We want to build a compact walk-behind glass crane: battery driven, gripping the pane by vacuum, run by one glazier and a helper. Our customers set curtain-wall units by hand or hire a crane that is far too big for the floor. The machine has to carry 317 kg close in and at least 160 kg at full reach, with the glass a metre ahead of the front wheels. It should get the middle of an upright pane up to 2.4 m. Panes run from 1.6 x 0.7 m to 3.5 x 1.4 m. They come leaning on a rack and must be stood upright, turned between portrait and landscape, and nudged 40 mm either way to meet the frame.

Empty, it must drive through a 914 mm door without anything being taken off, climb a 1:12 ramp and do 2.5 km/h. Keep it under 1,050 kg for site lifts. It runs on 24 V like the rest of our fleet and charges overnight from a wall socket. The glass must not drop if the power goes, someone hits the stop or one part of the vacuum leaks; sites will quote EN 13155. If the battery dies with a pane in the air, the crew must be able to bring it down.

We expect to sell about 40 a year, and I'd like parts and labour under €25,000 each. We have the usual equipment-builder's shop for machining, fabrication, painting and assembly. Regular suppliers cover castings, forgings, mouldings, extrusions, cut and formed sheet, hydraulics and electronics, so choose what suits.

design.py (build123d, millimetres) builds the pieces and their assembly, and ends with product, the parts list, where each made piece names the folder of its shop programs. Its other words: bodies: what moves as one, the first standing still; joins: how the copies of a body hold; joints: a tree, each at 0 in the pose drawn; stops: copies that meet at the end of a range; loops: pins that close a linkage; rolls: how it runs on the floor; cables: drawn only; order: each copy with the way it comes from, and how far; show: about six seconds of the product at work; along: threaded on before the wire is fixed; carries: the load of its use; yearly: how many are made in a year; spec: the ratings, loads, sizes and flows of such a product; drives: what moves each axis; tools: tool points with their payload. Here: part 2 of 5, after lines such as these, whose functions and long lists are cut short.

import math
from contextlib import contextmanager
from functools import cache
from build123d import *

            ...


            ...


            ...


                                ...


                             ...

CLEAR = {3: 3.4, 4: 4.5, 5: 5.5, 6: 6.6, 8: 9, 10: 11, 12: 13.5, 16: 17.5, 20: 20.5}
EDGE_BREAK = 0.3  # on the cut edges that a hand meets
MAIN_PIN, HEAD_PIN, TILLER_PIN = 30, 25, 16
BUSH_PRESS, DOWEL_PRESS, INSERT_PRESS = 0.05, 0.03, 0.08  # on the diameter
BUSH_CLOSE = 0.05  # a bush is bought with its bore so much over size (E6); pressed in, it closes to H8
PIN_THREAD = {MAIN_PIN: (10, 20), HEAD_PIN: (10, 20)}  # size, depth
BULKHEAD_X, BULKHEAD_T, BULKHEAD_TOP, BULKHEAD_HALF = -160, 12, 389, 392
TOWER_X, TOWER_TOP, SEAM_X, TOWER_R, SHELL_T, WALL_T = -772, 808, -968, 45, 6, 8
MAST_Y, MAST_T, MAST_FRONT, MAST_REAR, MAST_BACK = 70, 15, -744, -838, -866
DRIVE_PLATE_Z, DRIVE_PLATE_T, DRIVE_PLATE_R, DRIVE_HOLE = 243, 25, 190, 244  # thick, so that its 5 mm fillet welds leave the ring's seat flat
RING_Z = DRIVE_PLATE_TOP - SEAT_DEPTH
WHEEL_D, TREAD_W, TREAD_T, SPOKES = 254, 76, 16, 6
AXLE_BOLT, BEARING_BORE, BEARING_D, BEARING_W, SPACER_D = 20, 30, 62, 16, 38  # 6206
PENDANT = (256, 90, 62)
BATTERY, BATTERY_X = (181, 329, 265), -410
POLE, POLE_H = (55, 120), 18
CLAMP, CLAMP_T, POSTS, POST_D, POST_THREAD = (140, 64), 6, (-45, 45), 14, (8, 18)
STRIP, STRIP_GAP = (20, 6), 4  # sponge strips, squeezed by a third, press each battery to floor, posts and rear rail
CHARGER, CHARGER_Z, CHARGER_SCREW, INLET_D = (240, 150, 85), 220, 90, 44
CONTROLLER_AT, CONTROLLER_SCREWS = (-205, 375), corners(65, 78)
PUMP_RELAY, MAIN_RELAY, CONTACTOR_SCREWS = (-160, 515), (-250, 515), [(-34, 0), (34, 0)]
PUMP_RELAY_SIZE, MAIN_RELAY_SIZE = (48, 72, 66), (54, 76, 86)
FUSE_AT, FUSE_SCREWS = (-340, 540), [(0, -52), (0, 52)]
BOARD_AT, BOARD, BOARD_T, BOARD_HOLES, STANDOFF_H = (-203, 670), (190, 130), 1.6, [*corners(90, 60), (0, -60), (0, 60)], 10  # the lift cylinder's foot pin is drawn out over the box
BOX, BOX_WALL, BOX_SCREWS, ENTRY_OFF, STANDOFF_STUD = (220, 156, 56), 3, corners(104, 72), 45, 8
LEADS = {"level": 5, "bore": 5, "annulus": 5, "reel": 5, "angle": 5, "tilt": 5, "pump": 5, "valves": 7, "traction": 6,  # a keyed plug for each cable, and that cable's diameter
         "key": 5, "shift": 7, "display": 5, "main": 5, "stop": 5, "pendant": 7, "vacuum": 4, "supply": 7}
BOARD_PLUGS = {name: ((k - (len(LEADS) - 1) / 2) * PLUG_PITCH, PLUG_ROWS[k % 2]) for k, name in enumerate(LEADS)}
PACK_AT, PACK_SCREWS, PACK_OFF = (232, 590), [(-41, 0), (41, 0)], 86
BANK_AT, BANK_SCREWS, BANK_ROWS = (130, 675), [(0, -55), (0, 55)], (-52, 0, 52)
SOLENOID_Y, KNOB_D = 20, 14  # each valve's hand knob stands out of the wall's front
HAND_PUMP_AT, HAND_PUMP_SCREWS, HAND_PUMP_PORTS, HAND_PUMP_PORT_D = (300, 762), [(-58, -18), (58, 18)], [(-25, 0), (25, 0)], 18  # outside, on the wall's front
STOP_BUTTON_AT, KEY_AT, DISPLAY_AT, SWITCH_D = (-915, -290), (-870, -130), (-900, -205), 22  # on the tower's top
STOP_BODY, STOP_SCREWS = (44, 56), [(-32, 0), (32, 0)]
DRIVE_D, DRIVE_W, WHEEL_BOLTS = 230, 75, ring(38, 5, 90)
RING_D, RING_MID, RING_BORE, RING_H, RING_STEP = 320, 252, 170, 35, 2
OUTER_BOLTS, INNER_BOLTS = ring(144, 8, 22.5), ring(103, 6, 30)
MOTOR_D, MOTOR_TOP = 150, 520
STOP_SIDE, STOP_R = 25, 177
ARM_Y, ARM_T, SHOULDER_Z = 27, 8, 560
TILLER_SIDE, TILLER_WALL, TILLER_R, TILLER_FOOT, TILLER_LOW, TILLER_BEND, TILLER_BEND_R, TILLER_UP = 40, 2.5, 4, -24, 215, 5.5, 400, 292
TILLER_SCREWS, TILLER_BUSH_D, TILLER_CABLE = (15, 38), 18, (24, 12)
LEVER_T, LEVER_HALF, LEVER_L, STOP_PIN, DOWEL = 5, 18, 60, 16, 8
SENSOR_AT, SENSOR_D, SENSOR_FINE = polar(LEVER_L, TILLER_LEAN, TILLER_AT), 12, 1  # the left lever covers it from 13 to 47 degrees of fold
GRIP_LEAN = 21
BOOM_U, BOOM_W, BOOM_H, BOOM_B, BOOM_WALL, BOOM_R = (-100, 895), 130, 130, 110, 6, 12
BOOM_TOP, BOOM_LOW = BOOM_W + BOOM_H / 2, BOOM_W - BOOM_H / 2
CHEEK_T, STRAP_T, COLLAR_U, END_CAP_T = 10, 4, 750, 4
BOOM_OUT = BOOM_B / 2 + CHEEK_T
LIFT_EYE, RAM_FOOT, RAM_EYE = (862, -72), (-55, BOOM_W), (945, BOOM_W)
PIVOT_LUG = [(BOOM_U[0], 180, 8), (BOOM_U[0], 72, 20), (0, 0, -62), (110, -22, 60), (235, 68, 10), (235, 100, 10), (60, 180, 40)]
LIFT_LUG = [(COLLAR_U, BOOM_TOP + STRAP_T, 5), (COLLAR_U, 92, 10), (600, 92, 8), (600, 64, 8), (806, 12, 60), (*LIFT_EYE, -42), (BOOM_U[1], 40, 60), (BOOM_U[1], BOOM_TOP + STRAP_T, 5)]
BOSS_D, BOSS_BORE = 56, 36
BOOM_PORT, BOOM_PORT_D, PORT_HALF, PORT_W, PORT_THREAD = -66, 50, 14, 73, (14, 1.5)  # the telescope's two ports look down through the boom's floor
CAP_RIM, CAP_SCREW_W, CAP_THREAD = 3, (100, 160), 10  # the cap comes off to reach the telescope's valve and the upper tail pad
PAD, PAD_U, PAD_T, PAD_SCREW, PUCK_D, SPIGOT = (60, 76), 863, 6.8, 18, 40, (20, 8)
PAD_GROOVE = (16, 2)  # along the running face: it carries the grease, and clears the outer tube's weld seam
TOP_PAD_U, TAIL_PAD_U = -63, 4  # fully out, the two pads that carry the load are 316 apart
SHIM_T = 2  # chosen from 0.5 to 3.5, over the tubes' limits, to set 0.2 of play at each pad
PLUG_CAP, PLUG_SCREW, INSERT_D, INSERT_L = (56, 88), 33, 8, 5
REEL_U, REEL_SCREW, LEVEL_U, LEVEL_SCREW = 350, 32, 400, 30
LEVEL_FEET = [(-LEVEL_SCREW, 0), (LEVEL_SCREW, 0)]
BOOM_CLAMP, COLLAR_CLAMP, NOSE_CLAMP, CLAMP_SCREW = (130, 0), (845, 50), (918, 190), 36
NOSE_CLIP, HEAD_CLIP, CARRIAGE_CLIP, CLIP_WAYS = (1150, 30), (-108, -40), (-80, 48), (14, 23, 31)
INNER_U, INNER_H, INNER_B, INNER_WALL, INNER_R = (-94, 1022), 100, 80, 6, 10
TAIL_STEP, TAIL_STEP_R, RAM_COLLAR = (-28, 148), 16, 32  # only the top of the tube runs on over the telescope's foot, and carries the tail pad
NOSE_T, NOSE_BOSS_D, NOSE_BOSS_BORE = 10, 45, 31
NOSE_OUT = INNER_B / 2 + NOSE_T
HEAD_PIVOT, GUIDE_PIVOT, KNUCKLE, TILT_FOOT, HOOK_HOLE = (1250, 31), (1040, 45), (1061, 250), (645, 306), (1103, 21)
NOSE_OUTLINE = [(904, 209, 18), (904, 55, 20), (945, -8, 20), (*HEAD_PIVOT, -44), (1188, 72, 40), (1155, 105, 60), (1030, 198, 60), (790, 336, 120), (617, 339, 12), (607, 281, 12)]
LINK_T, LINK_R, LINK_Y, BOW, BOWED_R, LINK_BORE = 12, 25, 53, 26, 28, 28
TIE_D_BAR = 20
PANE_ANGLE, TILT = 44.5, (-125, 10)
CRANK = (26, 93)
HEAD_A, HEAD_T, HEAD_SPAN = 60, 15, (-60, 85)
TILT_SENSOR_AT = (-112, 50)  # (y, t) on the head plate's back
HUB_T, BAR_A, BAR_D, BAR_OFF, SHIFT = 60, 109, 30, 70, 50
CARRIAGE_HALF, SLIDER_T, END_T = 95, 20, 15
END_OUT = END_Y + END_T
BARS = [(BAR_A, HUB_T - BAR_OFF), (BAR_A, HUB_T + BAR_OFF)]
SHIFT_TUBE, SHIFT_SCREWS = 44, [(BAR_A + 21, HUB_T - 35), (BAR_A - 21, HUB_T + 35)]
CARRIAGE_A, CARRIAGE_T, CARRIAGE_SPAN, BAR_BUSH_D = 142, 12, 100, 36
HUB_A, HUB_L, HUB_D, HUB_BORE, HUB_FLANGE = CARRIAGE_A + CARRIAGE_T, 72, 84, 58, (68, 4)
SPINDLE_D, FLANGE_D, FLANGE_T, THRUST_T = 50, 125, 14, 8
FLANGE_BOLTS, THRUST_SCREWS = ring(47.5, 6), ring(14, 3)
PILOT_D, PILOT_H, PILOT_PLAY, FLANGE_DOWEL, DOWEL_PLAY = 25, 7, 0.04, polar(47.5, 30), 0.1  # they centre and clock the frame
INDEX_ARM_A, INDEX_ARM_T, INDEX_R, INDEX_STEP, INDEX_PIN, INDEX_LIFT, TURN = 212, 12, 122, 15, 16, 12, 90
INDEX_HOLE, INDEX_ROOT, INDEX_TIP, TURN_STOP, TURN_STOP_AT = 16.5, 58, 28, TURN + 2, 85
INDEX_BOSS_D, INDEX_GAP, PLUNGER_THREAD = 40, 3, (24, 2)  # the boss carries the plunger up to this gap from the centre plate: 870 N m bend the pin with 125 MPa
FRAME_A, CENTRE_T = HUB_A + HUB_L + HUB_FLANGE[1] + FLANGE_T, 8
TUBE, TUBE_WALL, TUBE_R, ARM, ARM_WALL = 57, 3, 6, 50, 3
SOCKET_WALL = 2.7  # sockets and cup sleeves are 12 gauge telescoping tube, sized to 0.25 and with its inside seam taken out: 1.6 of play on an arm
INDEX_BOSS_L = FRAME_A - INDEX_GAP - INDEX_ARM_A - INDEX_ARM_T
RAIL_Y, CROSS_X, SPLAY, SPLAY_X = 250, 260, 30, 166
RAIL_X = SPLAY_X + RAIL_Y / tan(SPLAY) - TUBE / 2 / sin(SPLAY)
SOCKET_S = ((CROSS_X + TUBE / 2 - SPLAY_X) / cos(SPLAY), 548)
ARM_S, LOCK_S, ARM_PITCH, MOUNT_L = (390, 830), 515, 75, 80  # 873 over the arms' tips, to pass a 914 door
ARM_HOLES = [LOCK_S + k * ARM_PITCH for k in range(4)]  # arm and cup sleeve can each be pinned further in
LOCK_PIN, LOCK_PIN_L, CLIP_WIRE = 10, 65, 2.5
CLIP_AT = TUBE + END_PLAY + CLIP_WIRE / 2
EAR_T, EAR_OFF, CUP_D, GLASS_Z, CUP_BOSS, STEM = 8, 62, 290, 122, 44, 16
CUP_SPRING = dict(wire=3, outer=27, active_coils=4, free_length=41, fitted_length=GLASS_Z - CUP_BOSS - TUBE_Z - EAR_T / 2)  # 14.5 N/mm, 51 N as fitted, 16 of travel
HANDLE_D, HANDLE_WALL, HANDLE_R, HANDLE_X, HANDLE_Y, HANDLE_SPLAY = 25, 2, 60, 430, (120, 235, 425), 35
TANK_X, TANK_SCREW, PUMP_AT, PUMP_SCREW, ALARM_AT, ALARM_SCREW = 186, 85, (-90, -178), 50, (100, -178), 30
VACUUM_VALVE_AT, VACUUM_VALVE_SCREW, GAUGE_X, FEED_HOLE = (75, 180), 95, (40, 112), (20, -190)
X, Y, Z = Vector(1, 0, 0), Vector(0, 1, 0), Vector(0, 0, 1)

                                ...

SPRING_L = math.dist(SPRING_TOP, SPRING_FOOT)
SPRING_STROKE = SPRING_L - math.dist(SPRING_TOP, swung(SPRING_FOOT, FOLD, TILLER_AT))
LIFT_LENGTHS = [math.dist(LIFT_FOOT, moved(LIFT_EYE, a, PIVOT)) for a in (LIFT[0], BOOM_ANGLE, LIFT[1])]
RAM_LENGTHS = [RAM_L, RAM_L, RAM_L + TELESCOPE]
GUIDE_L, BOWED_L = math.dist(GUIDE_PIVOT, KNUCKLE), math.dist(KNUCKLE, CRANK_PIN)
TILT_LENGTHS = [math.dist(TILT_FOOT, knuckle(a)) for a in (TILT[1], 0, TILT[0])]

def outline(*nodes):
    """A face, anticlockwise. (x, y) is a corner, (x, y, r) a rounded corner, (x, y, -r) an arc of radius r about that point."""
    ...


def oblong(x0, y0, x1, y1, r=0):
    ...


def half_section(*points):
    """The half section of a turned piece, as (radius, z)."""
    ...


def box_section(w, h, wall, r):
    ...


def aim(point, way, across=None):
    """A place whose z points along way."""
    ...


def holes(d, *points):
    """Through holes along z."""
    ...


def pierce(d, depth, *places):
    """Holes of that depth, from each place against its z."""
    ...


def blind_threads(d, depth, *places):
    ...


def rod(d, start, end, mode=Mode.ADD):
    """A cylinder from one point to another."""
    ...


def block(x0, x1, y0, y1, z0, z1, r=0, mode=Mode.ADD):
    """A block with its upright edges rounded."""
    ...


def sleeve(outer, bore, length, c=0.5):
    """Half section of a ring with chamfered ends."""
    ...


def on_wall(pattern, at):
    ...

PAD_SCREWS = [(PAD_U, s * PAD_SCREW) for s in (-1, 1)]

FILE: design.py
PLUG_SCREWS = [(PAD_U, BOOM_W + s * PLUG_SCREW) for s in (-1, 1)]
REEL_SCREWS = [aim((REEL_U, s * REEL_SCREW, BOOM_LOW), -Z) for s in (-1, 1)]
LEVEL_SCREWS = [aim((LEVEL_U, BOOM_B / 2, BOOM_W + s * LEVEL_SCREW), Y) for s in (-1, 1)]
CLAMP_SCREWS = [aim((BOOM_CLAMP[0], s * CLAMP_SCREW, BOOM_LOW), -Z) for s in (-1, 1)]
NIPPLE_SEAT = aim((TOP_PAD_U, 0, BOOM_TOP), Z)  # over the upper tail pad when the boom is drawn in
CAP_SEATS = [aim((BOOM_U[0], w, CHEEK_T / 2), -X) for w in CAP_SCREW_W]
CAP_SCREWS = [(s * (BOOM_B + CHEEK_T) / 2, w - BOOM_W) for s in (-1, 1) for w in CAP_SCREW_W]


@cache
def make_outer_boom():
    with BuildPart() as p:
        extrude(Plane.YZ.offset(BOOM_U[0]) * Pos(0, BOOM_W) * box_section(BOOM_B, BOOM_H, BOOM_WALL, BOOM_R), BOOM_U[1] - BOOM_U[0], X)
        pierce(HEAD_PIN, BOOM_B, aim((RAM_FOOT[0], BOOM_B / 2, BOOM_W), Y))
        pierce(PUCK_D, BOOM_B, aim((PAD_U, BOOM_B / 2, BOOM_W), Y))
        pierce(BOOM_PORT_D, 2 * BOOM_WALL, aim((BOOM_PORT, 0, BOOM_LOW), -Z))
        pierce(5, 2 * BOOM_WALL, *REEL_SCREWS, *LEVEL_SCREWS, *CLAMP_SCREWS)
        pierce(6, 2 * BOOM_WALL, NIPPLE_SEAT)
        holes(CLEAR[5], *PAD_SCREWS)
    return p.part


@cache
def make_pivot_lug():
    with BuildPart() as p:
        extrude(outline(*PIVOT_LUG), CHEEK_T, Z)
        holes(BOSS_D + 0.4, (0, 0))
        holes(HEAD_PIN, RAM_FOOT)
        blind_threads(5, CAP_THREAD, *CAP_SEATS)
    return p.part


@cache
def make_pivot_boss():
    with BuildPart() as p:
        revolve(sleeve(BOSS_D, BOSS_BORE, 2 * BOOM_OUT, 1), Axis.Z)
    return p.part


@cache
def make_lift_lug():
    with BuildPart() as p:
        extrude(outline(*LIFT_LUG), CHEEK_T, Z)
        holes(MAIN_PIN, LIFT_EYE)
        holes(PUCK_D, (PAD_U, BOOM_W))
        holes(6, *PLUG_SCREWS)
        holes(5, *((COLLAR_CLAMP[0] + s * CLAMP_SCREW, COLLAR_CLAMP[1]) for s in (-1, 1)))
    return p.part


@cache
def make_collar_strap():
    with BuildPart() as p:
        extrude(oblong(COLLAR_U, -BOOM_B / 2, BOOM_U[1], BOOM_B / 2), STRAP_T, Z)
        holes(CLEAR[5], *PAD_SCREWS)
    return p.part


@cache
def make_boom_cap():
    with BuildPart() as p:
        extrude(oblong(-BOOM_OUT - CAP_RIM, -BOOM_H / 2, BOOM_OUT + CAP_RIM, BOOM_H / 2, BOOM_R), END_CAP_T, Z)
        holes(CLEAR[5], *CAP_SCREWS)
    return p.part


PUCK_SEATS = [aim((TAIL_PAD_U, s * INNER_B / 2, BOOM_W), Y * s) for s in (-1, 1)]
TAIL_SEATS = [aim((u, 0, BOOM_W + s * INNER_H / 2), Z * s, X) for u, s in ((TAIL_PAD_U, -1), (TOP_PAD_U, 1))]
PAD_HOLES = [(0, -PAD_SCREW), (0, PAD_SCREW)]


@cache
def make_inner_boom():
    with BuildPart() as p:
        extrude(Plane.YZ.offset(INNER_U[0]) * Pos(0, BOOM_W) * box_section(INNER_B, INNER_H, INNER_WALL, INNER_R), INNER_U[1] - INNER_U[0] + INNER_H, X)
        split(bisect_by=Plane((INNER_U[1], 0, BOOM_W), z_dir=(1, 0, 1)), keep=Keep.BOTTOM)
        pierce(HEAD_PIN, INNER_B, aim((RAM_EYE[0], INNER_B / 2, BOOM_W), Y))
        pierce(SPIGOT[0], 2 * INNER_WALL, *PUCK_SEATS)
        pierce(INSERT_D, 2 * INNER_WALL, *(at * Pos(x, y, 0) for at in TAIL_SEATS for x, y in PAD_HOLES))
        extrude(Plane.XZ * oblong(INNER_U[0] - 20, BOOM_LOW - TAIL_STEP_R, *TAIL_STEP, TAIL_STEP_R), INNER_B, both=True, mode=Mode.SUBTRACT)
    return p.part


@cache
def make_nose_plate():
    with BuildPart() as p:
        extrude(outline(*NOSE_OUTLINE), NOSE_T, Z)
        holes(NOSE_BOSS_D + 0.4, HEAD_PIVOT, GUIDE_PIVOT)
        holes(HEAD_PIN, RAM_EYE, TILT_FOOT)
        holes(28, HOOK_HOLE)
        holes(5, *((NOSE_CLAMP[0], NOSE_CLAMP[1] + s * CLAMP_SCREW) for s in (-1, 1)), NOSE_CLIP)
    return p.part


WIRE_SEAT = aim((-NOSE_BOSS_D / 2, 0, NOSE_OUT), -X)  # the screw for the length sensor's wire


@cache
def make_nose_boss():
    with BuildPart() as p:
        revolve(sleeve(NOSE_BOSS_D, NOSE_BOSS_BORE, 2 * NOSE_OUT, 1), Axis.Z)
        pierce(5, NOSE_BOSS_D / 2, WIRE_SEAT)
    return p.part


PUCK_PROFILE = [(0, PAD_T), (PUCK_D / 2 - 1, PAD_T), (PUCK_D / 2, PAD_T - 1), (PUCK_D / 2, 0), (SPIGOT[0] / 2 - 0.1, 0), (SPIGOT[0] / 2 - 0.1, 0.5 - SPIGOT[1]), (SPIGOT[0] / 2 - 0.6, -SPIGOT[1]), (0, -SPIGOT[1])]
PLUG_L = CHEEK_T + BOOM_WALL + PAD_T
PLUG_PROFILE = [(0, 0), (PUCK_D / 2 - 0.6, 0), (PUCK_D / 2 - 0.1, -0.5), (PUCK_D / 2 - 0.1, 1 - PLUG_L), (PUCK_D / 2 - 1.1, -PLUG_L), (0, -PLUG_L)]


@cache
def make_wear_puck():
    with BuildPart() as p:
        revolve(half_section(*PUCK_PROFILE), Axis.Z)
    return p.part


@cache
def make_wear_plug():
    with BuildPart() as p:
        revolve(half_section(*PLUG_PROFILE), Axis.Z)
    return p.part


@cache
def make_wear_pad():
    with BuildPart() as p:
        Box(*PAD, PAD_T)
        with Locations((0, 0, PAD_T / 2)):
            Box(PAD[0], *PAD_GROOVE, align=(Align.CENTER, Align.CENTER, Align.MAX), mode=Mode.SUBTRACT)
        holes(INSERT_D, *PAD_HOLES)
    return p.part


@cache
def make_pad_shim():
    with BuildPart() as p:
        extrude(oblong(-PAD[0] / 2, -PAD[1] / 2, PAD[0] / 2, PAD[1] / 2, 3), SHIM_T, Z)
        holes(INSERT_D + 0.5, *PAD_HOLES)
    return p.part


@cache
def make_round_shim():
    with BuildPart() as p:
        Cylinder(PUCK_D / 2 - 0.4, SHIM_T, align=(Align.CENTER, Align.CENTER, Align.MIN))
        holes(SPIGOT[0] + 0.4, (0, 0))
    return p.part


@cache
def make_plug_cap():
    with BuildPart() as p:
        extrude(oblong(-PLUG_CAP[0] / 2, -PLUG_CAP[1] / 2, PLUG_CAP[0] / 2, PLUG_CAP[1] / 2, 14), STRAP_T, Z)
        holes(CLEAR[6], (0, -PLUG_SCREW), (0, PLUG_SCREW))
    return p.part


# ---------------------------------------------------------------- tilt linkage and head


@cache
def make_guide_link():
    with BuildPart() as p:
        extrude(outline((0, 0, -LINK_R), (GUIDE_L, 0, -LINK_R)), LINK_T, Z)
        holes(HEAD_PIN, (0, 0), (GUIDE_L, 0))
    return p.part


@cache
def make_bowed_link():
    with BuildPart() as p:
        with BuildSketch():
            SlotArc(Edge.make_three_point_arc((0, 0), (BOWED_L / 2, BOW), (BOWED_L, 0)), 2 * BOWED_R)
        extrude(amount=LINK_T)
        holes(LINK_BORE, (0, 0), (BOWED_L, 0))
    return p.part


@cache
def make_link_tie():
    with BuildPart() as p:
        Cylinder(TIE_D_BAR / 2, INNER_B)
    return p.part


@cache
def make_head_lug():
    with BuildPart() as p:
        extrude(outline((HEAD_A, HEAD_SPAN[0] + 4), (HEAD_A, CRANK[1] + LINK_R, 12), (*CRANK, -LINK_R), (0, 0, -42)), LINK_T, Z)
        holes(HEAD_PIN, (0, 0), CRANK)
    return p.part


@cache
def make_head_plate():
    with BuildPart() as p:
        extrude(oblong(-END_OUT, HEAD_SPAN[0], END_OUT, HEAD_SPAN[1], 3), HEAD_T, Z)
        holes(5, HEAD_CLIP, *on_wall(LEVEL_FEET, TILT_SENSOR_AT))
    return p.part


BAR_BORE = BAR_D + 0.04


@cache
def make_head_end():
    with BuildPart() as p:
        rear, reach = HEAD_A + HEAD_T, BAR_OFF + 30
        extrude(outline((rear, HUB_T - reach - 12), (CARRIAGE_A + 2, HUB_T - reach + 6, 20), (CARRIAGE_A + 2, HUB_T + reach, 25), (rear, HUB_T + reach, 25)), END_T, Z)
        holes(BAR_BORE, *BARS)
        holes(SHIFT_TUBE + 1, (BAR_A, HUB_T))
        holes(8, *SHIFT_SCREWS)
    return p.part


@cache
def make_shift_bar():
    with BuildPart() as p:
        Cylinder(BAR_D / 2, 2 * END_OUT)
        blind_threads(*PIN_THREAD[MAIN_PIN], aim((0, 0, END_OUT), Z), aim((0, 0, -END_OUT), -Z))
    return p.part


def slider(middle):
    with BuildPart() as p:
        rear = HEAD_A + HEAD_T + 3
        extrude(outline((rear, HUB_T - CARRIAGE_SPAN, 25), (CARRIAGE_A, HUB_T - CARRIAGE_SPAN), (CARRIAGE_A, HUB_T + CARRIAGE_SPAN), (rear, HUB_T + CARRIAGE_SPAN, 25)), SLIDER_T, Z)
        holes(BAR_BUSH_D, *BARS)
        holes(middle, (BAR_A, HUB_T))
    return p.part


@cache
def make_open_slider(): return slider(SHIFT_TUBE + 2)


@cache
def make_driven_slider(): return slider(CLEAR[12])


@cache
def make_carriage_plate():
    with BuildPart() as p:
        extrude(oblong(-CARRIAGE_SPAN, -CARRIAGE_HALF, CARRIAGE_SPAN, CARRIAGE_HALF, 3), CARRIAGE_T, Z)
        holes(HUB_FLANGE[0] + 4, (0, 0))
        holes(5, CARRIAGE_CLIP)
    return p.part


@cache
def make_hub():
    with BuildPart() as p:
        revolve(sleeve(HUB_D, HUB_BORE, HUB_L, 1), Axis.Z)
    return p.part


@cache
def make_index_arm():
    with BuildPart() as p:
        extrude(outline((INDEX_R, 0, -INDEX_TIP), (0, 0, -INDEX_ROOT)), INDEX_ARM_T, Z)
        holes(HUB_D + 0.4, (0, 0))
        holes(PLUNGER_THREAD[0], (INDEX_R, 0))
    return p.part


@cache
def make_index_boss():
    with BuildPart() as p:
        Cylinder(INDEX_BOSS_D / 2, INDEX_BOSS_L, align=(Align.CENTER, Align.CENTER, Align.MIN))
        holes(PLUNGER_THREAD[0], (0, 0))
    return p.part


SPINDLE_L = HUB_L + 2 * HUB_FLANGE[1] + 0.5
PILOT_R, PILOT_TOP = (PILOT_D - PILOT_PLAY) / 2, FLANGE_T + PILOT_H
SPINDLE_PROFILE = [(0, PILOT_TOP), (PILOT_R - 1, PILOT_TOP), (PILOT_R, PILOT_TOP - 1), (PILOT_R, FLANGE_T), (FLANGE_D / 2 - 1, FLANGE_T), (FLANGE_D / 2, FLANGE_T - 1), (FLANGE_D / 2, 0),
                   (SPINDLE_D / 2 - 0.04, 0), (SPINDLE_D / 2 - 0.04, 1 - SPINDLE_L), (SPINDLE_D / 2 - 1.04, -SPINDLE_L), (0, -SPINDLE_L)]
THRUST_THREAD = 20


@cache
def make_spindle():
    with BuildPart() as p:
        revolve(half_section(*SPINDLE_PROFILE), Axis.Z)
        holes(12, *FLANGE_BOLTS)
        holes(DOWEL - DOWEL_PRESS, FLANGE_DOWEL)
        blind_threads(8, THRUST_THREAD, *(aim((x, y, -SPINDLE_L), -Z) for x, y in THRUST_SCREWS))
    return p.part


SINK_M8 = 17.92  # ISO 10642


@cache
def make_thrust_cap():
    with BuildPart() as p:
        Cylinder(HUB_FLANGE[0] / 2, THRUST_T, align=(Align.CENTER, Align.CENTER, Align.MAX))
        with Locations(*THRUST_SCREWS):
            CounterSinkHole(CLEAR[8] / 2, SINK_M8 / 2, counter_sink_angle=90)
    return p.part


# ---------------------------------------------------------------- vacuum frame

TANK_SCREWS = [(i * TANK_X, j * TANK_SCREW) for i in (-1, 1) for j in (-1, 1)]
KIT_SCREWS = [(-x + s * off, y) for (x, y), off in ((PUMP_AT, PUMP_SCREW), (ALARM_AT, ALARM_SCREW), (VACUUM_VALVE_AT, VACUUM_VALVE_SCREW)) for s in (-1, 1)]
GAUGES = [(-x, VACUUM_VALVE_AT[1]) for x in GAUGE_X]
FEED = (-FEED_HOLE[0], FEED_HOLE[1])
INDEX_HOLES = [polar(INDEX_R, 180 + a) for a in range(-TURN, TURN + 1, INDEX_STEP)]


@cache
def make_centre_plate():
    with BuildPart() as p:
        extrude(oblong(-CROSS_X - 10, -RAIL_Y - 10, CROSS_X + 10, RAIL_Y + 10, 15), CENTRE_T, Z)
        holes(INDEX_HOLE, *INDEX_HOLES)
        holes(CLEAR[12], *FLANGE_BOLTS)
        holes(CLEAR[6], *TANK_SCREWS, *KIT_SCREWS)
        holes(16, *GAUGES)
        holes(SWITCH_D + 0.4, FEED)
        holes(DOWEL + DOWEL_PLAY, FLANGE_DOWEL)
        with Locations(Rot(180, 0, 0)):
            CounterSinkHole(PILOT_D / 2, PILOT_D / 2 + 1, counter_sink_angle=90)
    return p.part


@cache
def make_turn_stop():
    with BuildPart() as p:
        Box(STOP_SIDE, STOP_SIDE, FRAME_A - INDEX_ARM_A, align=(Align.MIN, Align.CENTER, Align.MAX))
    return p.part


def frame_tube(start, end, side=TUBE, wall=TUBE_WALL):
    extrude(Plane.YZ.offset(start) * box_section(side, side, wall, TUBE_R), end - start, X)


@cache
def make_frame_rail():
    with BuildPart() as p:
        frame_tube(-RAIL_X - TUBE, RAIL_X + TUBE)
        for s in (-1, 1):
            split(bisect_by=Plane((s * RAIL_X, 0, 0), z_dir=(s * sin(SPLAY), -cos(SPLAY), 0)), keep=Keep.BOTTOM)
    return p.part


@cache
def make_cross_tube():
    with BuildPart() as p:
        frame_tube(TUBE / 2 - RAIL_Y, RAIL_Y - TUBE / 2)
    return p.part


@cache
def make_arm_socket():
    with BuildPart() as p:
        frame_tube(SOCKET_S[0] - TUBE, SOCKET_S[1], wall=SOCKET_WALL)
        split(bisect_by=Plane((SOCKET_S[0], 0, 0), z_dir=(cos(SPLAY), -sin(SPLAY), 0)))
        chamfer(p.faces().filter_by(Plane.YZ).edges(), EDGE_BREAK)  # the mouth, by hand
        holes(CLEAR[10], (LOCK_S, 0))
    return p.part


@cache
def make_extension_arm():
    with BuildPart() as p:
        frame_tube(*ARM_S, ARM, ARM_WALL)
        chamfer(p.faces().filter_by(Plane.YZ).edges(), EDGE_BREAK)  # by hand
        holes(CLEAR[10], *((s, 0) for s in ARM_HOLES))
    return p.part


@cache
def make_cup_sleeve():
    with BuildPart() as p:
        frame_tube(-MOUNT_L / 2, MOUNT_L / 2, wall=SOCKET_WALL)
        holes(CLEAR[10], (0, 0))
    return p.part


def ear():
    with BuildPart() as p:
        extrude(outline((-34, TUBE / 2), (34, TUBE / 2), (0, EAR_OFF, -22)), EAR_T / 2, Z, both=True)
        holes(STEM + 0.5, (0, EAR_OFF))
    return p.part


@cache
def make_cup_ear(): return ear()


@cache
def make_socket_ear(): return ear()


@cache
def make_cup_spring():
    with BuildPart() as p:
        a, b, length = CUP_SPRING["outer"] / 2 - CUP_SPRING["wire"], CUP_SPRING["outer"] / 2, CUP_SPRING["fitted_length"]
        revolve(half_section((a, 0), (b, 0), (b, length), (a, length)), Axis.Z)
    return p.part


HANDLE_TIP = HANDLE_X - (HANDLE_Y[2] - HANDLE_Y[1]) * tan(HANDLE_SPLAY)
HANDLE_PATH = [(HANDLE_X, HANDLE_Y[0]), (HANDLE_X, HANDLE_Y[1]), (HANDLE_TIP, HANDLE_Y[2]), (-HANDLE_TIP, HANDLE_Y[2]), (-HANDLE_X, HANDLE_Y[1]), (-HANDLE_X, HANDLE_Y[0])]


@cache
def make_frame_handle():
    with BuildPart() as p:
        with BuildLine():
            FilletPolyline(*HANDLE_PATH, radius=HANDLE_R)
        with BuildSketch(Plane((*HANDLE_PATH[0], 0), z_dir=Y)):
            Circle(HANDLE_D / 2)
            Circle(HANDLE_D / 2 - HANDLE_WALL, mode=Mode.SUBTRACT)
        sweep()
    return p.part


@cache
def make_control_board():
    """Two-channel load limiter and emergency stop, valve driver, side-shift reverser and travel interlock"""
    with BuildPart() as p:
        extrude(oblong(-BOARD[0] / 2, -BOARD[1] / 2, BOARD[0] / 2, BOARD[1] / 2), BOARD_T, Z)
        holes(3.2, *BOARD_HOLES)
    return p.part


# ---------------------------------------------------------------- standard parts

ADAPTER_L = 33


def hexagon(flats, z0, z1, mode=Mode.ADD):
    extrude(Pos(0, 0, z0) * outline(*ring(flats / 2 / cos(30), 6)), z1 - z0, Z, mode=mode)


def shank(d, length):
    return [(d / 2, 0), (d / 2, 0.6 - length), (d / 2 - 0.6, -length), (0, -length)]


@cache
def socket_screw(d, length):
    head, key = {3: (5.5, 2.5), 4: (7, 3), 5: (8.5, 4), 6: (10, 5), 8: (13, 6), 10: (16, 8), 12: (18, 10)}[d]
    with BuildPart() as p:
        revolve(half_section((0, d), (head * 0.45, d), (head / 2, d * 0.9), (head / 2, 0), *shank(d, length)), Axis.Z)
        hexagon(key, d * 0.45, d, Mode.SUBTRACT)
    return p.part


@cache
def button_screw(d, length):
    head, high, key = {5: (9.5, 2.75, 3), 6: (10.5, 3.3, 4), 8: (14, 4.4, 5), 10: (17.5, 5.5, 6)}[d]
    with BuildPart() as p:
        revolve(half_section((0, high), (head * 0.21, high), (head * 0.45, high * 0.4), (head / 2, high * 0.15), (head / 2, 0), *shank(d, length)), Axis.Z)
        hexagon(key, high * 0.4, high, Mode.SUBTRACT)
    return p.part


@cache
def sunk_screw(d, length):
    with BuildPart() as p:
        revolve(half_section((0, 0), (SINK_M8 / 2, 0), (d / 2, (d - SINK_M8) / 2), *shank(d, length)[1:]), Axis.Z)
        hexagon(5, -3.5, 0, Mode.SUBTRACT)
    return p.part


FLATS = {5: 8, 10: 16, 12: 18, 16: 24, 20: 30}


@cache
def hex_bolt(d, length):
    with BuildPart() as p:
        revolve(half_section((0, 0), *shank(d, length)), Axis.Z)
        hexagon(FLATS[d], 0, {10: 6.4, 20: 12.5}[d])
    return p.part


@cache
def threaded_rod(d, length):
    with BuildPart() as p:
        revolve(half_section((0, 0), *shank(d, length)), Axis.Z)
    return p.part


@cache
def lock_nut(d):
    high = {5: 4.7, 12: 10.8, 16: 14.8}[d]
    with BuildPart() as p:
        hexagon(FLATS[d], 0, high)
        rod(FLATS[d] * 0.9, (0, 0, high), (0, 0, high + 0.3 * d))
        holes(d, (0, 0))
    return p.part


@cache
def washer(bore, outer, t):
    with BuildPart() as p:
        revolve(half_section((bore / 2, 0), (outer / 2, 0), (outer / 2, t), (bore / 2, t)), Axis.Z)
    return p.part


@cache
def dowel(d, length):
    with BuildPart() as p:
        Cylinder(d / 2, length, align=(Align.CENTER, Align.CENTER, Align.MIN))
        chamfer(p.edges().filter_by(GeomType.CIRCLE), d / 10)
    return p.part


@cache
def make_lock_pin():
    with BuildPart() as p:
        revolve(half_section((0, 4), (8, 4), (9, 3), (9, 0), *shank(LOCK_PIN, LOCK_PIN_L)), Axis.Z)
        pierce(3.2, 2 * LOCK_PIN, aim((LOCK_PIN, 0, -CLIP_AT), X))
    return p.part


@cache
def make_lock_clip():
    with BuildPart() as p:
        with BuildLine():
            FilletPolyline((-14, 0), (26, 0), (26, 11), (8, 3.4), (0, 6.85), (-8, 3.4), (-14, 7), radius=3)
        with BuildSketch(Plane.YZ.offset(-14)):
            Circle(CLIP_WIRE / 2)
        sweep()
    return p.part

@cache
def bush(bore, outer, length, flange=0, t=0, press=BUSH_PRESS, close=BUSH_CLOSE):
    """From z = 0 down, as bought: larger than its seat by press, and than its fitted bore by close; a flange stands on z = 0."""
    a, b = (bore + close) / 2, (outer + press) / 2
    top = [(a, t), (flange / 2, t), (flange / 2, 0), (b, 0)] if flange else [(a, 0), (b, 0)]
    with BuildPart() as p:
        revolve(half_section(*top, (b, 0.4 - length), (b - 0.4, -length), (a, -length)), Axis.Z)
    return p.part


@cache
def grommet(hole, t):
    a, b, c = hole / 2 - 3, hole / 2, hole / 2 + 4
    with BuildPart() as p:
        revolve(half_section((a, 2), (c, 2), (c, 0), (b, 0), (b, -t), (b + 1, -t), (b + 1, -t - 2), (a, -t - 2)), Axis.Z)
    return p.part


@cache
def push_in(hole, t, head, high):
    """A rubber plug or buffer that snaps through a sheet."""
    b = hole / 2
    with BuildPart() as p:
        revolve(half_section((0, high), (head / 2 - high / 4, high), (head / 2, 0), (b, 0), (b, -t), (b + 1, -t), (b - 1, -t - 3), (0, -t - 3)), Axis.Z)
    return p.part


@cache
def make_grease_nipple():
    with BuildPart() as p:
        revolve(half_section((0, -5), (3, -5), (3, 3), (2.2, 5), (3.25, 7.5), (2, 10), (0, 10)), Axis.Z)
        hexagon(7, 0, 3)
    return p.part


@cache
def make_port_adapter():
    with BuildPart() as p:
        rod(PORT_THREAD[0], (0, 0, -10), (0, 0, ADAPTER_L))
        rod(18, (0, 0, 0), (0, 0, 3))
        hexagon(17, 13, 21)
        holes(6, (0, 0))
    return p.part


@cache
def make_gland():
    with BuildPart() as p:
        revolve(half_section((0, -8), (6, -8), (6, 5.5), (8.3, 5.5), (8.3, 17), (6, 22), (0, 22)), Axis.Z)
        hexagon(15, 0, 3.5)
        holes(7, (0, 0))
    return p.part


@cache
def make_standoff():
    with BuildPart() as p:
        hexagon(5.5, 0, STANDOFF_H)
        rod(3, (0, 0, -STANDOFF_STUD), (0, 0, 0))
        pierce(3, 7, Pos(0, 0, STANDOFF_H))
    return p.part


# ---------------------------------------------------------------- bought units: wheels and drive


def tread(d, w, t):
    with BuildPart() as p:
        revolve(Plane.XZ * outline((d / 2 - t, -w / 2), (d / 2, -w / 2, 8), (d / 2, w / 2, 8), (d / 2 - t, w / 2)), Axis.Z)
    return p.part


@cache
def make_front_tyre(): return tread(WHEEL_D, TREAD_W, TREAD_T)


@cache
def make_front_wheel():
    rim, hub, w = WHEEL_D / 2 - TREAD_T, 41, TREAD_W / 2
    with BuildPart() as p:
        revolve(half_section((0, -w), (hub, -w), (hub + 2, -9), (rim - 18, -9), (rim - 9, -w), (rim, -w), (rim, w), (rim - 9, w), (rim - 18, 9), (hub + 2, 9), (hub, w), (0, w)), Axis.Z)
        window = outline((48, -14, 7), (82, -34, 9), (91, 0, 60), (82, 34, 9), (48, 14, 7))
        for k in range(SPOKES):
            extrude(Rot(0, 0, 360 * (k + 0.5) / SPOKES) * window, 12, Z, both=True, mode=Mode.SUBTRACT)
        holes(BEARING_D - 8, (0, 0))
        pierce(BEARING_D - 0.02, BEARING_W, aim((0, 0, w), Z), aim((0, 0, -w), -Z))  # N7
    return p.part


@cache
def make_bearing_inner(): return washer(BEARING_BORE, 40.3, BEARING_W)


@cache
def make_bearing_outer(): return washer(40.4, BEARING_D, BEARING_W)


def race(r, z):
    return [(r, z - 7), (r + 6, z), (r, z + 7)]


@cache
def make_slewing_outer():
    with BuildPart() as p:
        revolve(half_section((RING_MID / 2, 0), *race(RING_MID / 2, 19), (RING_MID / 2, RING_H), (RING_D / 2, RING_H), (RING_D / 2, 0)), Axis.Z)
        with Locations(*((x, y, RING_H) for x, y in OUTER_BOLTS)):
            CounterBoreHole(CLEAR[10] / 2, 9, 10)
    return p.part


@cache
def make_slewing_inner():
    r, top = RING_MID / 2 - 0.05, RING_STEP + RING_H
    with BuildPart() as p:
        revolve(half_section((RING_BORE / 2, RING_STEP), (r, RING_STEP), *race(r, 19), (r, top), (RING_BORE / 2, top)), Axis.Z)
        holes(CLEAR[10], *INNER_BOLTS)
    return p.part


GEARBOX_TOP, HUB_FACE = RING_Z + RING_STEP, 18
MOTOR_STUDS = [(*polar(66, a), MOTOR_TOP + 16) for a in (-35, -10)]


@cache
def make_drive_gearbox():
    with BuildPart() as p:
        rod(DRIVE_HOLE - 8, (0, 0, DRIVE_D + 5), (0, 0, GEARBOX_TOP))
        extrude(Plane.XZ.offset(-46) * outline((0, DRIVE_D / 2, -82), (48, DRIVE_D + 8), (-48, DRIVE_D + 8)), 58, Y)
        rod(110, (0, 104, DRIVE_D / 2), (0, 114, DRIVE_D / 2))
        pierce(45.05, 52, aim((0, 46, DRIVE_D / 2), -Y))
        rod(70, (0, 70, DRIVE_D / 2), (0, 90, DRIVE_D / 2), Mode.SUBTRACT)
        pierce(10, 22, *(Pos(x, y, GEARBOX_TOP) for x, y in INNER_BOLTS))
    return p.part


@cache
def make_drive_hub():
    with BuildPart() as p:
        revolve(half_section((0, HUB_FACE - 8), (20, HUB_FACE - 8), (20, HUB_FACE), (52, HUB_FACE), (52, 40), (22.5, 40), (22.5, 70.1), (34, 70.1), (34, 89.9), (22.5, 89.9), (22.5, 96), (0, 96)), Axis.Z)
        holes(10, *WHEEL_BOLTS)
    return p.part


@cache
def make_drive_motor():
    with BuildPart() as p:
        r = MOTOR_D / 2
        revolve(half_section((0, GEARBOX_TOP), (r, GEARBOX_TOP), (r, 335), (r - 3, 338), (r - 3, 470), (r, 473), (r, MOTOR_TOP - 6), (r - 6, MOTOR_TOP), (0, MOTOR_TOP)), Axis.Z)
        for x, y, z in MOTOR_STUDS:
            rod(8, (x, y, MOTOR_TOP - 6), (x, y, z))
    return p.part


@cache
def make_drive_brake():
    with BuildPart() as p:
        revolve(half_section((0, MOTOR_TOP), (58, MOTOR_TOP), (58, MOTOR_TOP + 12), (54, MOTOR_TOP + 12), (54, MOTOR_TOP + 16), (58, MOTOR_TOP + 16), (58, MOTOR_TOP + 45), (20, MOTOR_TOP + 45), (20, MOTOR_TOP + 55), (0, MOTOR_TOP + 55)), Axis.Z)
    return p.part


@cache
def make_drive_tyre(): return tread(DRIVE_D, DRIVE_W, 20)


@cache
def make_drive_wheel():
    rim, w = DRIVE_D / 2 - 20, DRIVE_W / 2
    with BuildPart() as p:
        revolve(half_section((20.05, HUB_FACE - 10), (rim - 10, HUB_FACE - 10), (rim - 7, -w), (rim, -w), (rim, w), (rim - 7, w), (rim - 10, HUB_FACE), (20.05, HUB_FACE)), Axis.Z)
        holes(CLEAR[10], *WHEEL_BOLTS)
    return p.part


GRIP = Pos(0, 0, 12) * Rot(0, -GRIP_LEAN, 0)


@cache
def make_tiller_head():
    with BuildPart() as p:
        for z, thick, wide in ((0, 52, 56), (45, 78, 92), (110, 84, 112), (175, 74, 120), (205, 56, 104)):
            with BuildSketch(Plane(GRIP * Pos(0, 0, z + 8))):
                RectangleRounded(thick, wide, thick * 0.3)
        loft()
        block(-24, 24, -24, 24, 0, 34, 8)
        spigot = TILLER_SIDE / 2 - TILLER_WALL
        block(-spigot, spigot - 0.8, 0.4 - spigot, spigot - 0.4, -50, 0, 4)  # the screws draw it against the tube's rear wall
        for s in (-1, 1):
            with BuildLine(Plane(GRIP * Location(Plane.YZ))) as loop:
                FilletPolyline((s * 25, 60), (s * 190, 85), (s * 190, 188), (s * 35, 188), radius=38)
            with BuildSketch(Plane(loop.line @ 0, z_dir=loop.line % 0)):
                Circle(15)
            sweep()
            rod(54, spot(GRIP, 0, s * 50, 182), spot(GRIP, 0, s * 88, 182))  # thumb throttle
        rod(20, spot(GRIP, 30, 0, 95), spot(GRIP, 58, 0, 95))  # horn button
        pierce(6, 16, *(aim((-spigot, 0, -z), -X) for z in TILLER_SCREWS))
    return p.part


@cache
def make_belly_button():
    with BuildPart() as p:
        block(-24, 24, -46, 46, 213, 234, 14)
        fillet(p.edges().group_by(Axis.Z)[-1], 9)
    return p.part


# ---------------------------------------------------------------- bought units: cylinders and actuator


def whole(lengths): return math.floor(lengths[0]), lengths[1], math.ceil(lengths[2])


LIFT_CLOSED, LIFT_STROKE = 610, 410  # the limiter ends the range with oil under the piston, so the pressure weighs the load at every angle
CYLINDERS = {  # barrel, bore, rod, gland's face from the foot pin, pin, foot width, eye width, lengths: shortest, as drawn, longest
    "lift": (76, 63, 35, 577, MAIN_PIN, 2 * MAST_Y - 2, BOOM_B - 2, (LIFT_CLOSED, LIFT_LENGTHS[1], LIFT_CLOSED + LIFT_STROKE)),
    "telescope": (50, 40, 25, 940, HEAD_PIN, INNER_B - 2 * INNER_WALL - 2, INNER_B - 2 * INNER_WALL - 2, RAM_LENGTHS),
    "tilt": (73, 63, 28, 335, HEAD_PIN, INNER_B - 2, INNER_B - 2, whole(TILT_LENGTHS)),
    "gas": (19, 15, 8, 115, DOWEL, 22, 10, whole([SPRING_L - SPRING_STROKE - 3, SPRING_L, SPRING_L + 2])),
}


def cross_tube(pin, width, x):
    rod(pin * 1.8, (x, -width / 2, 0), (x, width / 2, 0))
    rod(pin + (0.05 if pin == DOWEL else 0), (x, -width, 0), (x, width, 0), Mode.SUBTRACT)


def barrel(name):
    d, bore, shaft, face, pin, width, _, (short, _, long) = CYLINDERS[name]
    gland, piston = face - bore * 0.6, bore / 2
    rod(d, (pin * 0.75, 0, 0), (face, 0, 0))
    rod(min(pin * 1.4, d - 2), (0, 0, 0), (pin, 0, 0))
    cross_tube(pin, width, 0)
    rod(bore, (gland - piston - (long - short), 0, 0), (gland, 0, 0), Mode.SUBTRACT)
    rod(shaft + 0.06, (gland, 0, 0), (face, 0, 0), Mode.SUBTRACT)


def piston_rod(name):
    _, bore, shaft, face, pin, _, width, (_, drawn, long) = CYLINDERS[name]
    front = face - bore * 0.6 - (long - drawn)
    with BuildPart() as p:
        rod(bore - 0.06, (front - bore / 2, 0, 0), (front, 0, 0))
        rod(shaft, (front, 0, 0), (drawn, 0, 0))
        cross_tube(pin, width, drawn)
    return p.part


SENSOR_PORTS, VALVE_TOP, ROD_PORT = [(125, -14), (125, 14)], 48, (545, 0, -66)
RAM_PORTS = [(BOOM_PORT - RAM_FOOT[0], s * PORT_HALF) for s in (-1, 1)]
ROD_PIPE_D, BANJO_D = 8, 16  # a steel pipe joins each valve to its cylinder's rod side
LIFT_PIPE, RAM_PIPE = (155, 38, 28), (922, -32)  # the lift's starts here, on the barrel's left; the telescope's ends here, under the barrel


@cache
def make_lift_barrel():
    with BuildPart() as p:
        block(105, 170, -30, 30, 22, VALVE_TOP, 4)  # counterbalance valve
        rod(22, (ROD_PORT[0], 0, -34), (ROD_PORT[0], 0, ROD_PORT[2] - 10))  # rod-side port
        start, y, z = LIFT_PIPE
        rod(ROD_PIPE_D, LIFT_PIPE, (ROD_PORT[0], y, z))  # rod-side pressure opens the valve for lowering, and reaches the second transducer
        for x in (start, ROD_PORT[0]):
            rod(BANJO_D, (x, 0, z), (x, y + BANJO_D / 2, z))
        barrel("lift")
        pierce(12, 10, *(Pos(x, y, VALVE_TOP) for x, y in SENSOR_PORTS))
    return p.part


@cache
def make_lift_rod(): return piston_rod("lift")


@cache
def make_telescope_barrel():
    with BuildPart() as p:
        block(-30, 24, -26, 26, PORT_W - BOOM_W, -14, 3)  # holding valve
        for s in (-1, 1):  # collars centre the foot between the outer boom's walls
            rod(RAM_COLLAR, (0, 0, 0), (0, s * (BOOM_B / 2 - BOOM_WALL - 1), 0))
        end, z = RAM_PIPE
        rod(ROD_PIPE_D, (0, 0, z), (end, 0, z))  # oil that draws the boom in runs from the valve to the gland
        rod(BANJO_D, (end, 0, 0), (end, 0, z - BANJO_D / 2))
        barrel("telescope")
        pierce(PORT_THREAD[0], 13, *(aim((x, y, PORT_W - BOOM_W), -Z) for x, y in RAM_PORTS))
    return p.part


@cache
def make_telescope_rod(): return piston_rod("telescope")


@cache
def make_tilt_barrel():
    with BuildPart() as p:
        block(135, 250, -25, 25, 29, 78, 4)  # holding valve
        rod(18, (250, 0, 66), (278, 0, 66))
        with BuildLine(Plane.XZ):  # pipe to the rod side
            FilletPolyline((278, 66), (318, 66), (318, 40), radius=20)
        with BuildSketch(Plane.YZ.offset(278)):
            with Locations((0, 66)):
                Circle(4)
        sweep()
        rod(18, (318, 0, 30), (318, 0, 44))
        barrel("tilt")
    return p.part


@cache
def make_tilt_rod(): return piston_rod("tilt")


@cache
def make_gas_spring():
    with BuildPart() as p:
        barrel("gas")
    return p.part


@cache
def make_gas_rod(): return piston_rod("gas")


SHIFT_MOTOR = polar(58, -90 - PANE_ANGLE, (BAR_A, HUB_T))
SHIFT_MOUTH, SHIFT_PLUG = -10, END_OUT + 100


@cache
def make_shift_actuator():
    """In the head's side view: x is a, y is t, z points to the right."""
    axis = (BAR_A, HUB_T)
    with BuildPart() as p:
        extrude(Pos(0, 0, END_OUT) * outline((*SHIFT_SCREWS[0], -10), (*axis, -30), (*SHIFT_SCREWS[1], -10), (*axis, -30)), 8, Z)
        rod(SHIFT_TUBE, (*axis, SHIFT_MOUTH), (*axis, END_OUT + 20))
        extrude(Pos(0, 0, END_OUT + 16) * outline((*axis, -31), (*SHIFT_MOTOR, -31)), 44, Z)
        rod(60, (*SHIFT_MOTOR, END_OUT + 60), (*SHIFT_MOTOR, SHIFT_PLUG + 30))
        rod(50, (*axis, END_OUT + 60), (*axis, SHIFT_PLUG))
        holes(CLEAR[8], *SHIFT_SCREWS)
        rod(25.06, (*axis, SHIFT_MOUTH), (*axis, 20), Mode.SUBTRACT)
        rod(34, (*axis, 20), (*axis, 40 + 2 * SHIFT), Mode.SUBTRACT)
    return p.part


@cache
def make_shift_rod():
    axis, shoulder = (BAR_A, HUB_T), SLIDER_T - CARRIAGE_HALF
    with BuildPart() as p:
        rod(33.9, (*axis, 20 + SHIFT), (*axis, 40 + SHIFT))
        rod(25, (*axis, shoulder), (*axis, 20 + SHIFT))
        rod(12, (*axis, -CARRIAGE_HALF - 17), (*axis, shoulder))
    return p.part


PLUNGER_L = INDEX_ARM_T + INDEX_BOSS_L


@cache
def make_index_plunger():
    """From its seat on the index arm at z = 0 toward the centre plate."""
    with BuildPart() as p:
        rod(PLUNGER_THREAD[0], (0, 0, 0), (0, 0, PLUNGER_L))
        hexagon(30, -8, 0)
        holes(INDEX_PIN + 0.06, (0, 0))
        rod(19, (0, 0, 2), (0, 0, 7 + INDEX_LIFT), Mode.SUBTRACT)
    return p.part


@cache
def make_index_pin():
    tip, r = PLUNGER_L + INDEX_GAP + CENTRE_T + 1, INDEX_PIN / 2
    with BuildPart() as p:
        revolve(half_section((0, tip), (r - 1, tip), (r, tip - 1), (r, 7 + INDEX_LIFT), (9.4, 7 + INDEX_LIFT), (9.4, 2 + INDEX_LIFT), (r, 2 + INDEX_LIFT), (r, -9), (11, -9), (10, -20), (17, -25), (17, -31), (12, -35), (0, -35)), Axis.Z)
    return p.part




@cache
def make_power_pack():
    with BuildPart() as p:
        block(-60, 60, -35, 35, 0, PACK_OFF + 62, 6)  # manifold with pump, filter and relief valve
        rod(150, (0, -265, PACK_OFF), (0, -35, PACK_OFF))  # tank
        rod(114, (0, 35, PACK_OFF), (0, 190, PACK_OFF))  # motor
        rod(30, (0, -60, PACK_OFF + 70), (0, -60, PACK_OFF + 88))  # filler
        for x in (-18, 18):
            rod(8, (x, 165, PACK_OFF + 50), (x, 165, PACK_OFF + 72))
        pierce(10, 20, *(aim((x, y, 0), -Z) for x, y in PACK_SCREWS))
    return p.part


ELBOW = (28, 104)


@cache
def make_valve_bank():
    with BuildPart() as p:
        block(-36, 36, -80, 80, 0, 60, 3)
        for y in BANK_ROWS:
            for dy in (-13, 13):
                rod(24, (-SOLENOID_Y, y + dy, 60), (-SOLENOID_Y, y + dy, 112))  # solenoid
                rod(17, (18, y + dy, 60), (18, y + dy, ELBOW[1] + 10))  # 9/16-18 port with its elbow
                rod(14, (18, y + dy, ELBOW[1]), (ELBOW[0], y + dy, ELBOW[1]))
            rod(KNOB_D, (-SOLENOID_Y, y, 0), (-SOLENOID_Y, y, -WALL_T - 14))
        block(-34, -6, -80, 80, 112, 122, 3)  # wiring rail with the plug
        rod(24, (0, -80, 30), (0, -118, 30))  # dump valve
        pierce(8, 20, *(aim((x, y, 0), -Z) for x, y in BANK_SCREWS))
    return p.part


@cache
def make_hand_pump():
    """With its lever stowed along the wall."""
    with BuildPart() as p:
        block(-68, 68, -28, 28, 0, 8, 6)
        block(-45, 45, -22, 22, 8, 40, 4)
        block(26, 44, -10, 10, 40, 60, 2)  # the lever's fork
        rod(16, (0, 0, 40), (0, 0, 50))  # plunger
        rod(14, (35, 0, 50), (-195, 0, 50))
        for x, y in HAND_PUMP_PORTS:
            rod(HAND_PUMP_PORT_D, (x, y, 0), (x, y, -WALL_T - 22))
        holes(CLEAR[8], *HAND_PUMP_SCREWS)
    return p.part


@cache
def make_pressure_sensor():
    with BuildPart() as p:
        rod(12, (0, 0, -9), (0, 0, 0))
        hexagon(19, 0, 7)
        rod(16, (0, 0, 7), (0, 0, 16))
    return p.part


CONTROLLER_STUDS = [(x, 40, 72) for x in (-45, -15, 15, 45)]


@cache
def make_traction_controller():
    with BuildPart() as p:
        block(-75, 75, -88, 88, 0, 6, 5)
        block(-72, 72, -66, 66, 6, 58, 8)
        block(-35, 35, -55, -30, 58, 70, 2)  # signal plug
        for x, y, z in CONTROLLER_STUDS:
            rod(12, (x, y, 58), (x, y, z))
        holes(CLEAR[6], *CONTROLLER_SCREWS)
    return p.part


def contactor_studs(size): return [(x, 18, size[2] + 18) for x in (-13, 13)]


def contactor(size):
    (l, w, h) = size
    with BuildPart() as p:
        block(-42, 42, -14, 14, 0, 3, 4)
        block(-l / 2, l / 2, -w / 2, w / 2, 0, h, 5)
        for x, y, z in contactor_studs(size):
            rod(8, (x, y, h), (x, y, z))
        holes(CLEAR[5], *CONTACTOR_SCREWS)
    return p.part


@cache
def make_contactor(): return contactor(PUMP_RELAY_SIZE)


@cache
def make_main_contactor(): return contactor(MAIN_RELAY_SIZE)


@cache
def make_board_box():
    (l, w, h) = BOX
    with BuildPart() as p:
        block(-l / 2, l / 2, -w / 2, w / 2, 0, h, 6)
        block(BOX_WALL - l / 2, l / 2 - BOX_WALL, BOX_WALL - w / 2, w / 2 - BOX_WALL, BOX_WALL, h, 3, Mode.SUBTRACT)
        for x, y in BOX_SCREWS:
            rod(11, (x, y, 0), (x, y, h))
        pierce(4, 14, *(Pos(x, y, h) for x, y in BOX_SCREWS))
        holes(CLEAR[3], *BOARD_HOLES)
        for name, (x, _) in BOARD_PLUGS.items():  # split entry with a rubber insert round each cable
            pierce(LEADS[name] + 0.5, BOX_WALL, aim((x, -w / 2, ENTRY_OFF), -Y))
    return p.part


@cache
def make_box_lid():
    with BuildPart() as p:
        block(-BOX[0] / 2, BOX[0] / 2, -BOX[1] / 2, BOX[1] / 2, 0, BOX_WALL, 6)
        holes(CLEAR[4], *BOX_SCREWS)
    return p.part


@cache
def make_tiller_switch():
    """Its sensing face lies flush with the arm's inside."""
    with BuildPart() as p:
        rod(SENSOR_D, (0, 0, -ARM_T), (0, 0, 12))
        hexagon(14, 0, 4)
    return p.part


FUSE_STUDS = [(0, -28, 48), (0, 0, 48), (-9, 28, 48), (9, 28, 48)]


@cache
def make_fuse_block():
    with BuildPart() as p:
        block(-18, 18, -60, 60, 0, 3, 4)
        block(-18, 18, -42, 42, 3, 32, 4)
        for x, y, z in FUSE_STUDS:
            rod(8, (x, y, 32), (x, y, z))
        holes(CLEAR[5], *FUSE_SCREWS)
    return p.part


def panel_device(*head):
    with BuildPart() as p:
        revolve(half_section((0, -40), (9.5, -40), (9.5, -12), (SWITCH_D / 2, -12), (SWITCH_D / 2, 0), *head), Axis.Z)
    return p.part


@cache
def make_switch_nut():
    with BuildPart() as p:
        hexagon(27, 0, 5)
        holes(SWITCH_D, (0, 0))
    return p.part


STOP_STUDS = [(0, y, -STOP_BODY[1] - 14) for y in (-12, 12)]


@cache
def make_stop_button():
    r, deep = STOP_BODY[0] / 2, STOP_BODY[1]
    with BuildPart() as p:
        revolve(half_section((0, -deep), (r, -deep), (r, 0), (15, 0), (15, 8), (9, 8), (9, 16), (20, 18), (20, 25), (13, 30), (0, 31)), Axis.Z)
        block(-40, 40, -26, 26, 0, 3, 12)
        for x, y, z in STOP_STUDS:
            rod(8, (x, y, -deep), (x, y, z))
        holes(CLEAR[5], *STOP_SCREWS)
    return p.part


@cache
def make_frame_socket(): return panel_device((15, 0), (15, 4), (12, 4), (12, 10), (14, 10), (14, 24), (9, 26), (6, 36), (0, 36))


@cache
def make_key_switch(): return panel_device((15, 0), (15, 8), (10, 12), (4, 12), (4, 22), (0, 22))


@cache
def make_load_display(): return panel_device((32, 0), (32, 10), (29, 12), (27, 9), (0, 9))


@cache
def make_beacon(): return panel_device((24, 0), (24, 12), (22, 12), (21, 36), (17, 45), (9, 49), (0, 49))


@cache
def make_battery():
    (l, w, h) = BATTERY
    with BuildPart() as p:
        block(-l / 2, l / 2, -w / 2, w / 2, 0, h, 8)
        block(-l / 2 + 12, 10, -90, 90, h, h + 8, 6)  # vent cover
        for s in (-1, 1):
            rod(18, (POLE[0], s * POLE[1], h), (POLE[0], s * POLE[1], h + POLE_H))
    return p.part


@cache
def make_battery_strip():
    with BuildPart() as p:
        Box(CLAMP[0] - 16, *STRIP, align=(Align.CENTER, Align.CENTER, Align.MIN))
    return p.part


POLE_STUDS = [(0, y, 36) for y in (32, 58, 84)]


@cache
def make_pole_fuse():
    with BuildPart() as p:
        block(-16, 16, -16, 98, 2, POLE_H, 6)
        block(-12, 12, 20, 96, POLE_H, 26, 3)
        for x, y, z in POLE_STUDS:
            rod(8, (x, y, 26), (x, y, z))
        holes(18, (0, 0))
    return p.part


@cache
def make_charger():
    (l, w, h) = CHARGER
    with BuildPart() as p:
        block(-l / 2, l / 2, -w / 2, w / 2, 0, h, 8)
        for k in range(-5, 6):
            block(k * 20 - 2, k * 20 + 2, -w / 2 + 8, w / 2 - 8, h, h + 14)
        rod(INLET_D, (0, 0, -BULKHEAD_T - 4), (0, 0, 0))  # mains inlet under its flap
        pierce(8, 16, *(aim((s * CHARGER_SCREW, 0, 0), -Z) for s in (-1, 1)))
    return p.part


@cache
def make_pendant():
    (l, w, h) = PENDANT
    with BuildPart() as p:
        block(-l / 2, l / 2, -w / 2, w / 2, 0, h, 24)
        fillet(p.edges().group_by(Axis.Z)[-1], 12)
        for x in (-94, -10, 94):  # release, grip, release
            rod(14, (x, w / 2 - 2, 41), (x, w / 2 + 5, 41))
    return p.part


@cache
def make_pendant_stop():
    """Mushroom button on the pendant's left side"""
    with BuildPart() as p:
        revolve(half_section((0, 0), (11, 0), (11, 10), (18, 12), (18, 18), (12, 23), (0, 24)), Axis.Z)
    return p.part


@cache
def make_pendant_guard():
    (l, w, h) = PENDANT
    with BuildPart() as p:
        block(-l / 2 + 22, l / 2 - 14, -w / 2 + 14, w / 2 - 14, h, h + 8, 10)
        for x in (-95, 103):
            block(x - 9, x + 9, -w / 2 + 16, w / 2 - 16, h + 8, h + 52, 5)
        for y in (-22, 22):
            rod(20, (-100, y, h + 50), (108, y, h + 50))
        for x in (-58, -16, 26, 68):
            rod(26, (x, 0, h + 8), (x, 0, h + 28))
            rod(12, (x, 0, h + 28), (x, 0, h + 44))
    return p.part


@cache
def make_wire_reel():
    with BuildPart() as p:
        block(-40, 40, -40, 40, 0, 3, 5)
        block(-75, 45, -16, 16, 3, 68, 6)
        rod(90, (0, -18, 50), (0, 18, 50))
        rod(12, (40, 0, 22), (60, 0, 22))
        holes(CLEAR[5], (0, -REEL_SCREW), (0, REEL_SCREW))
    return p.part
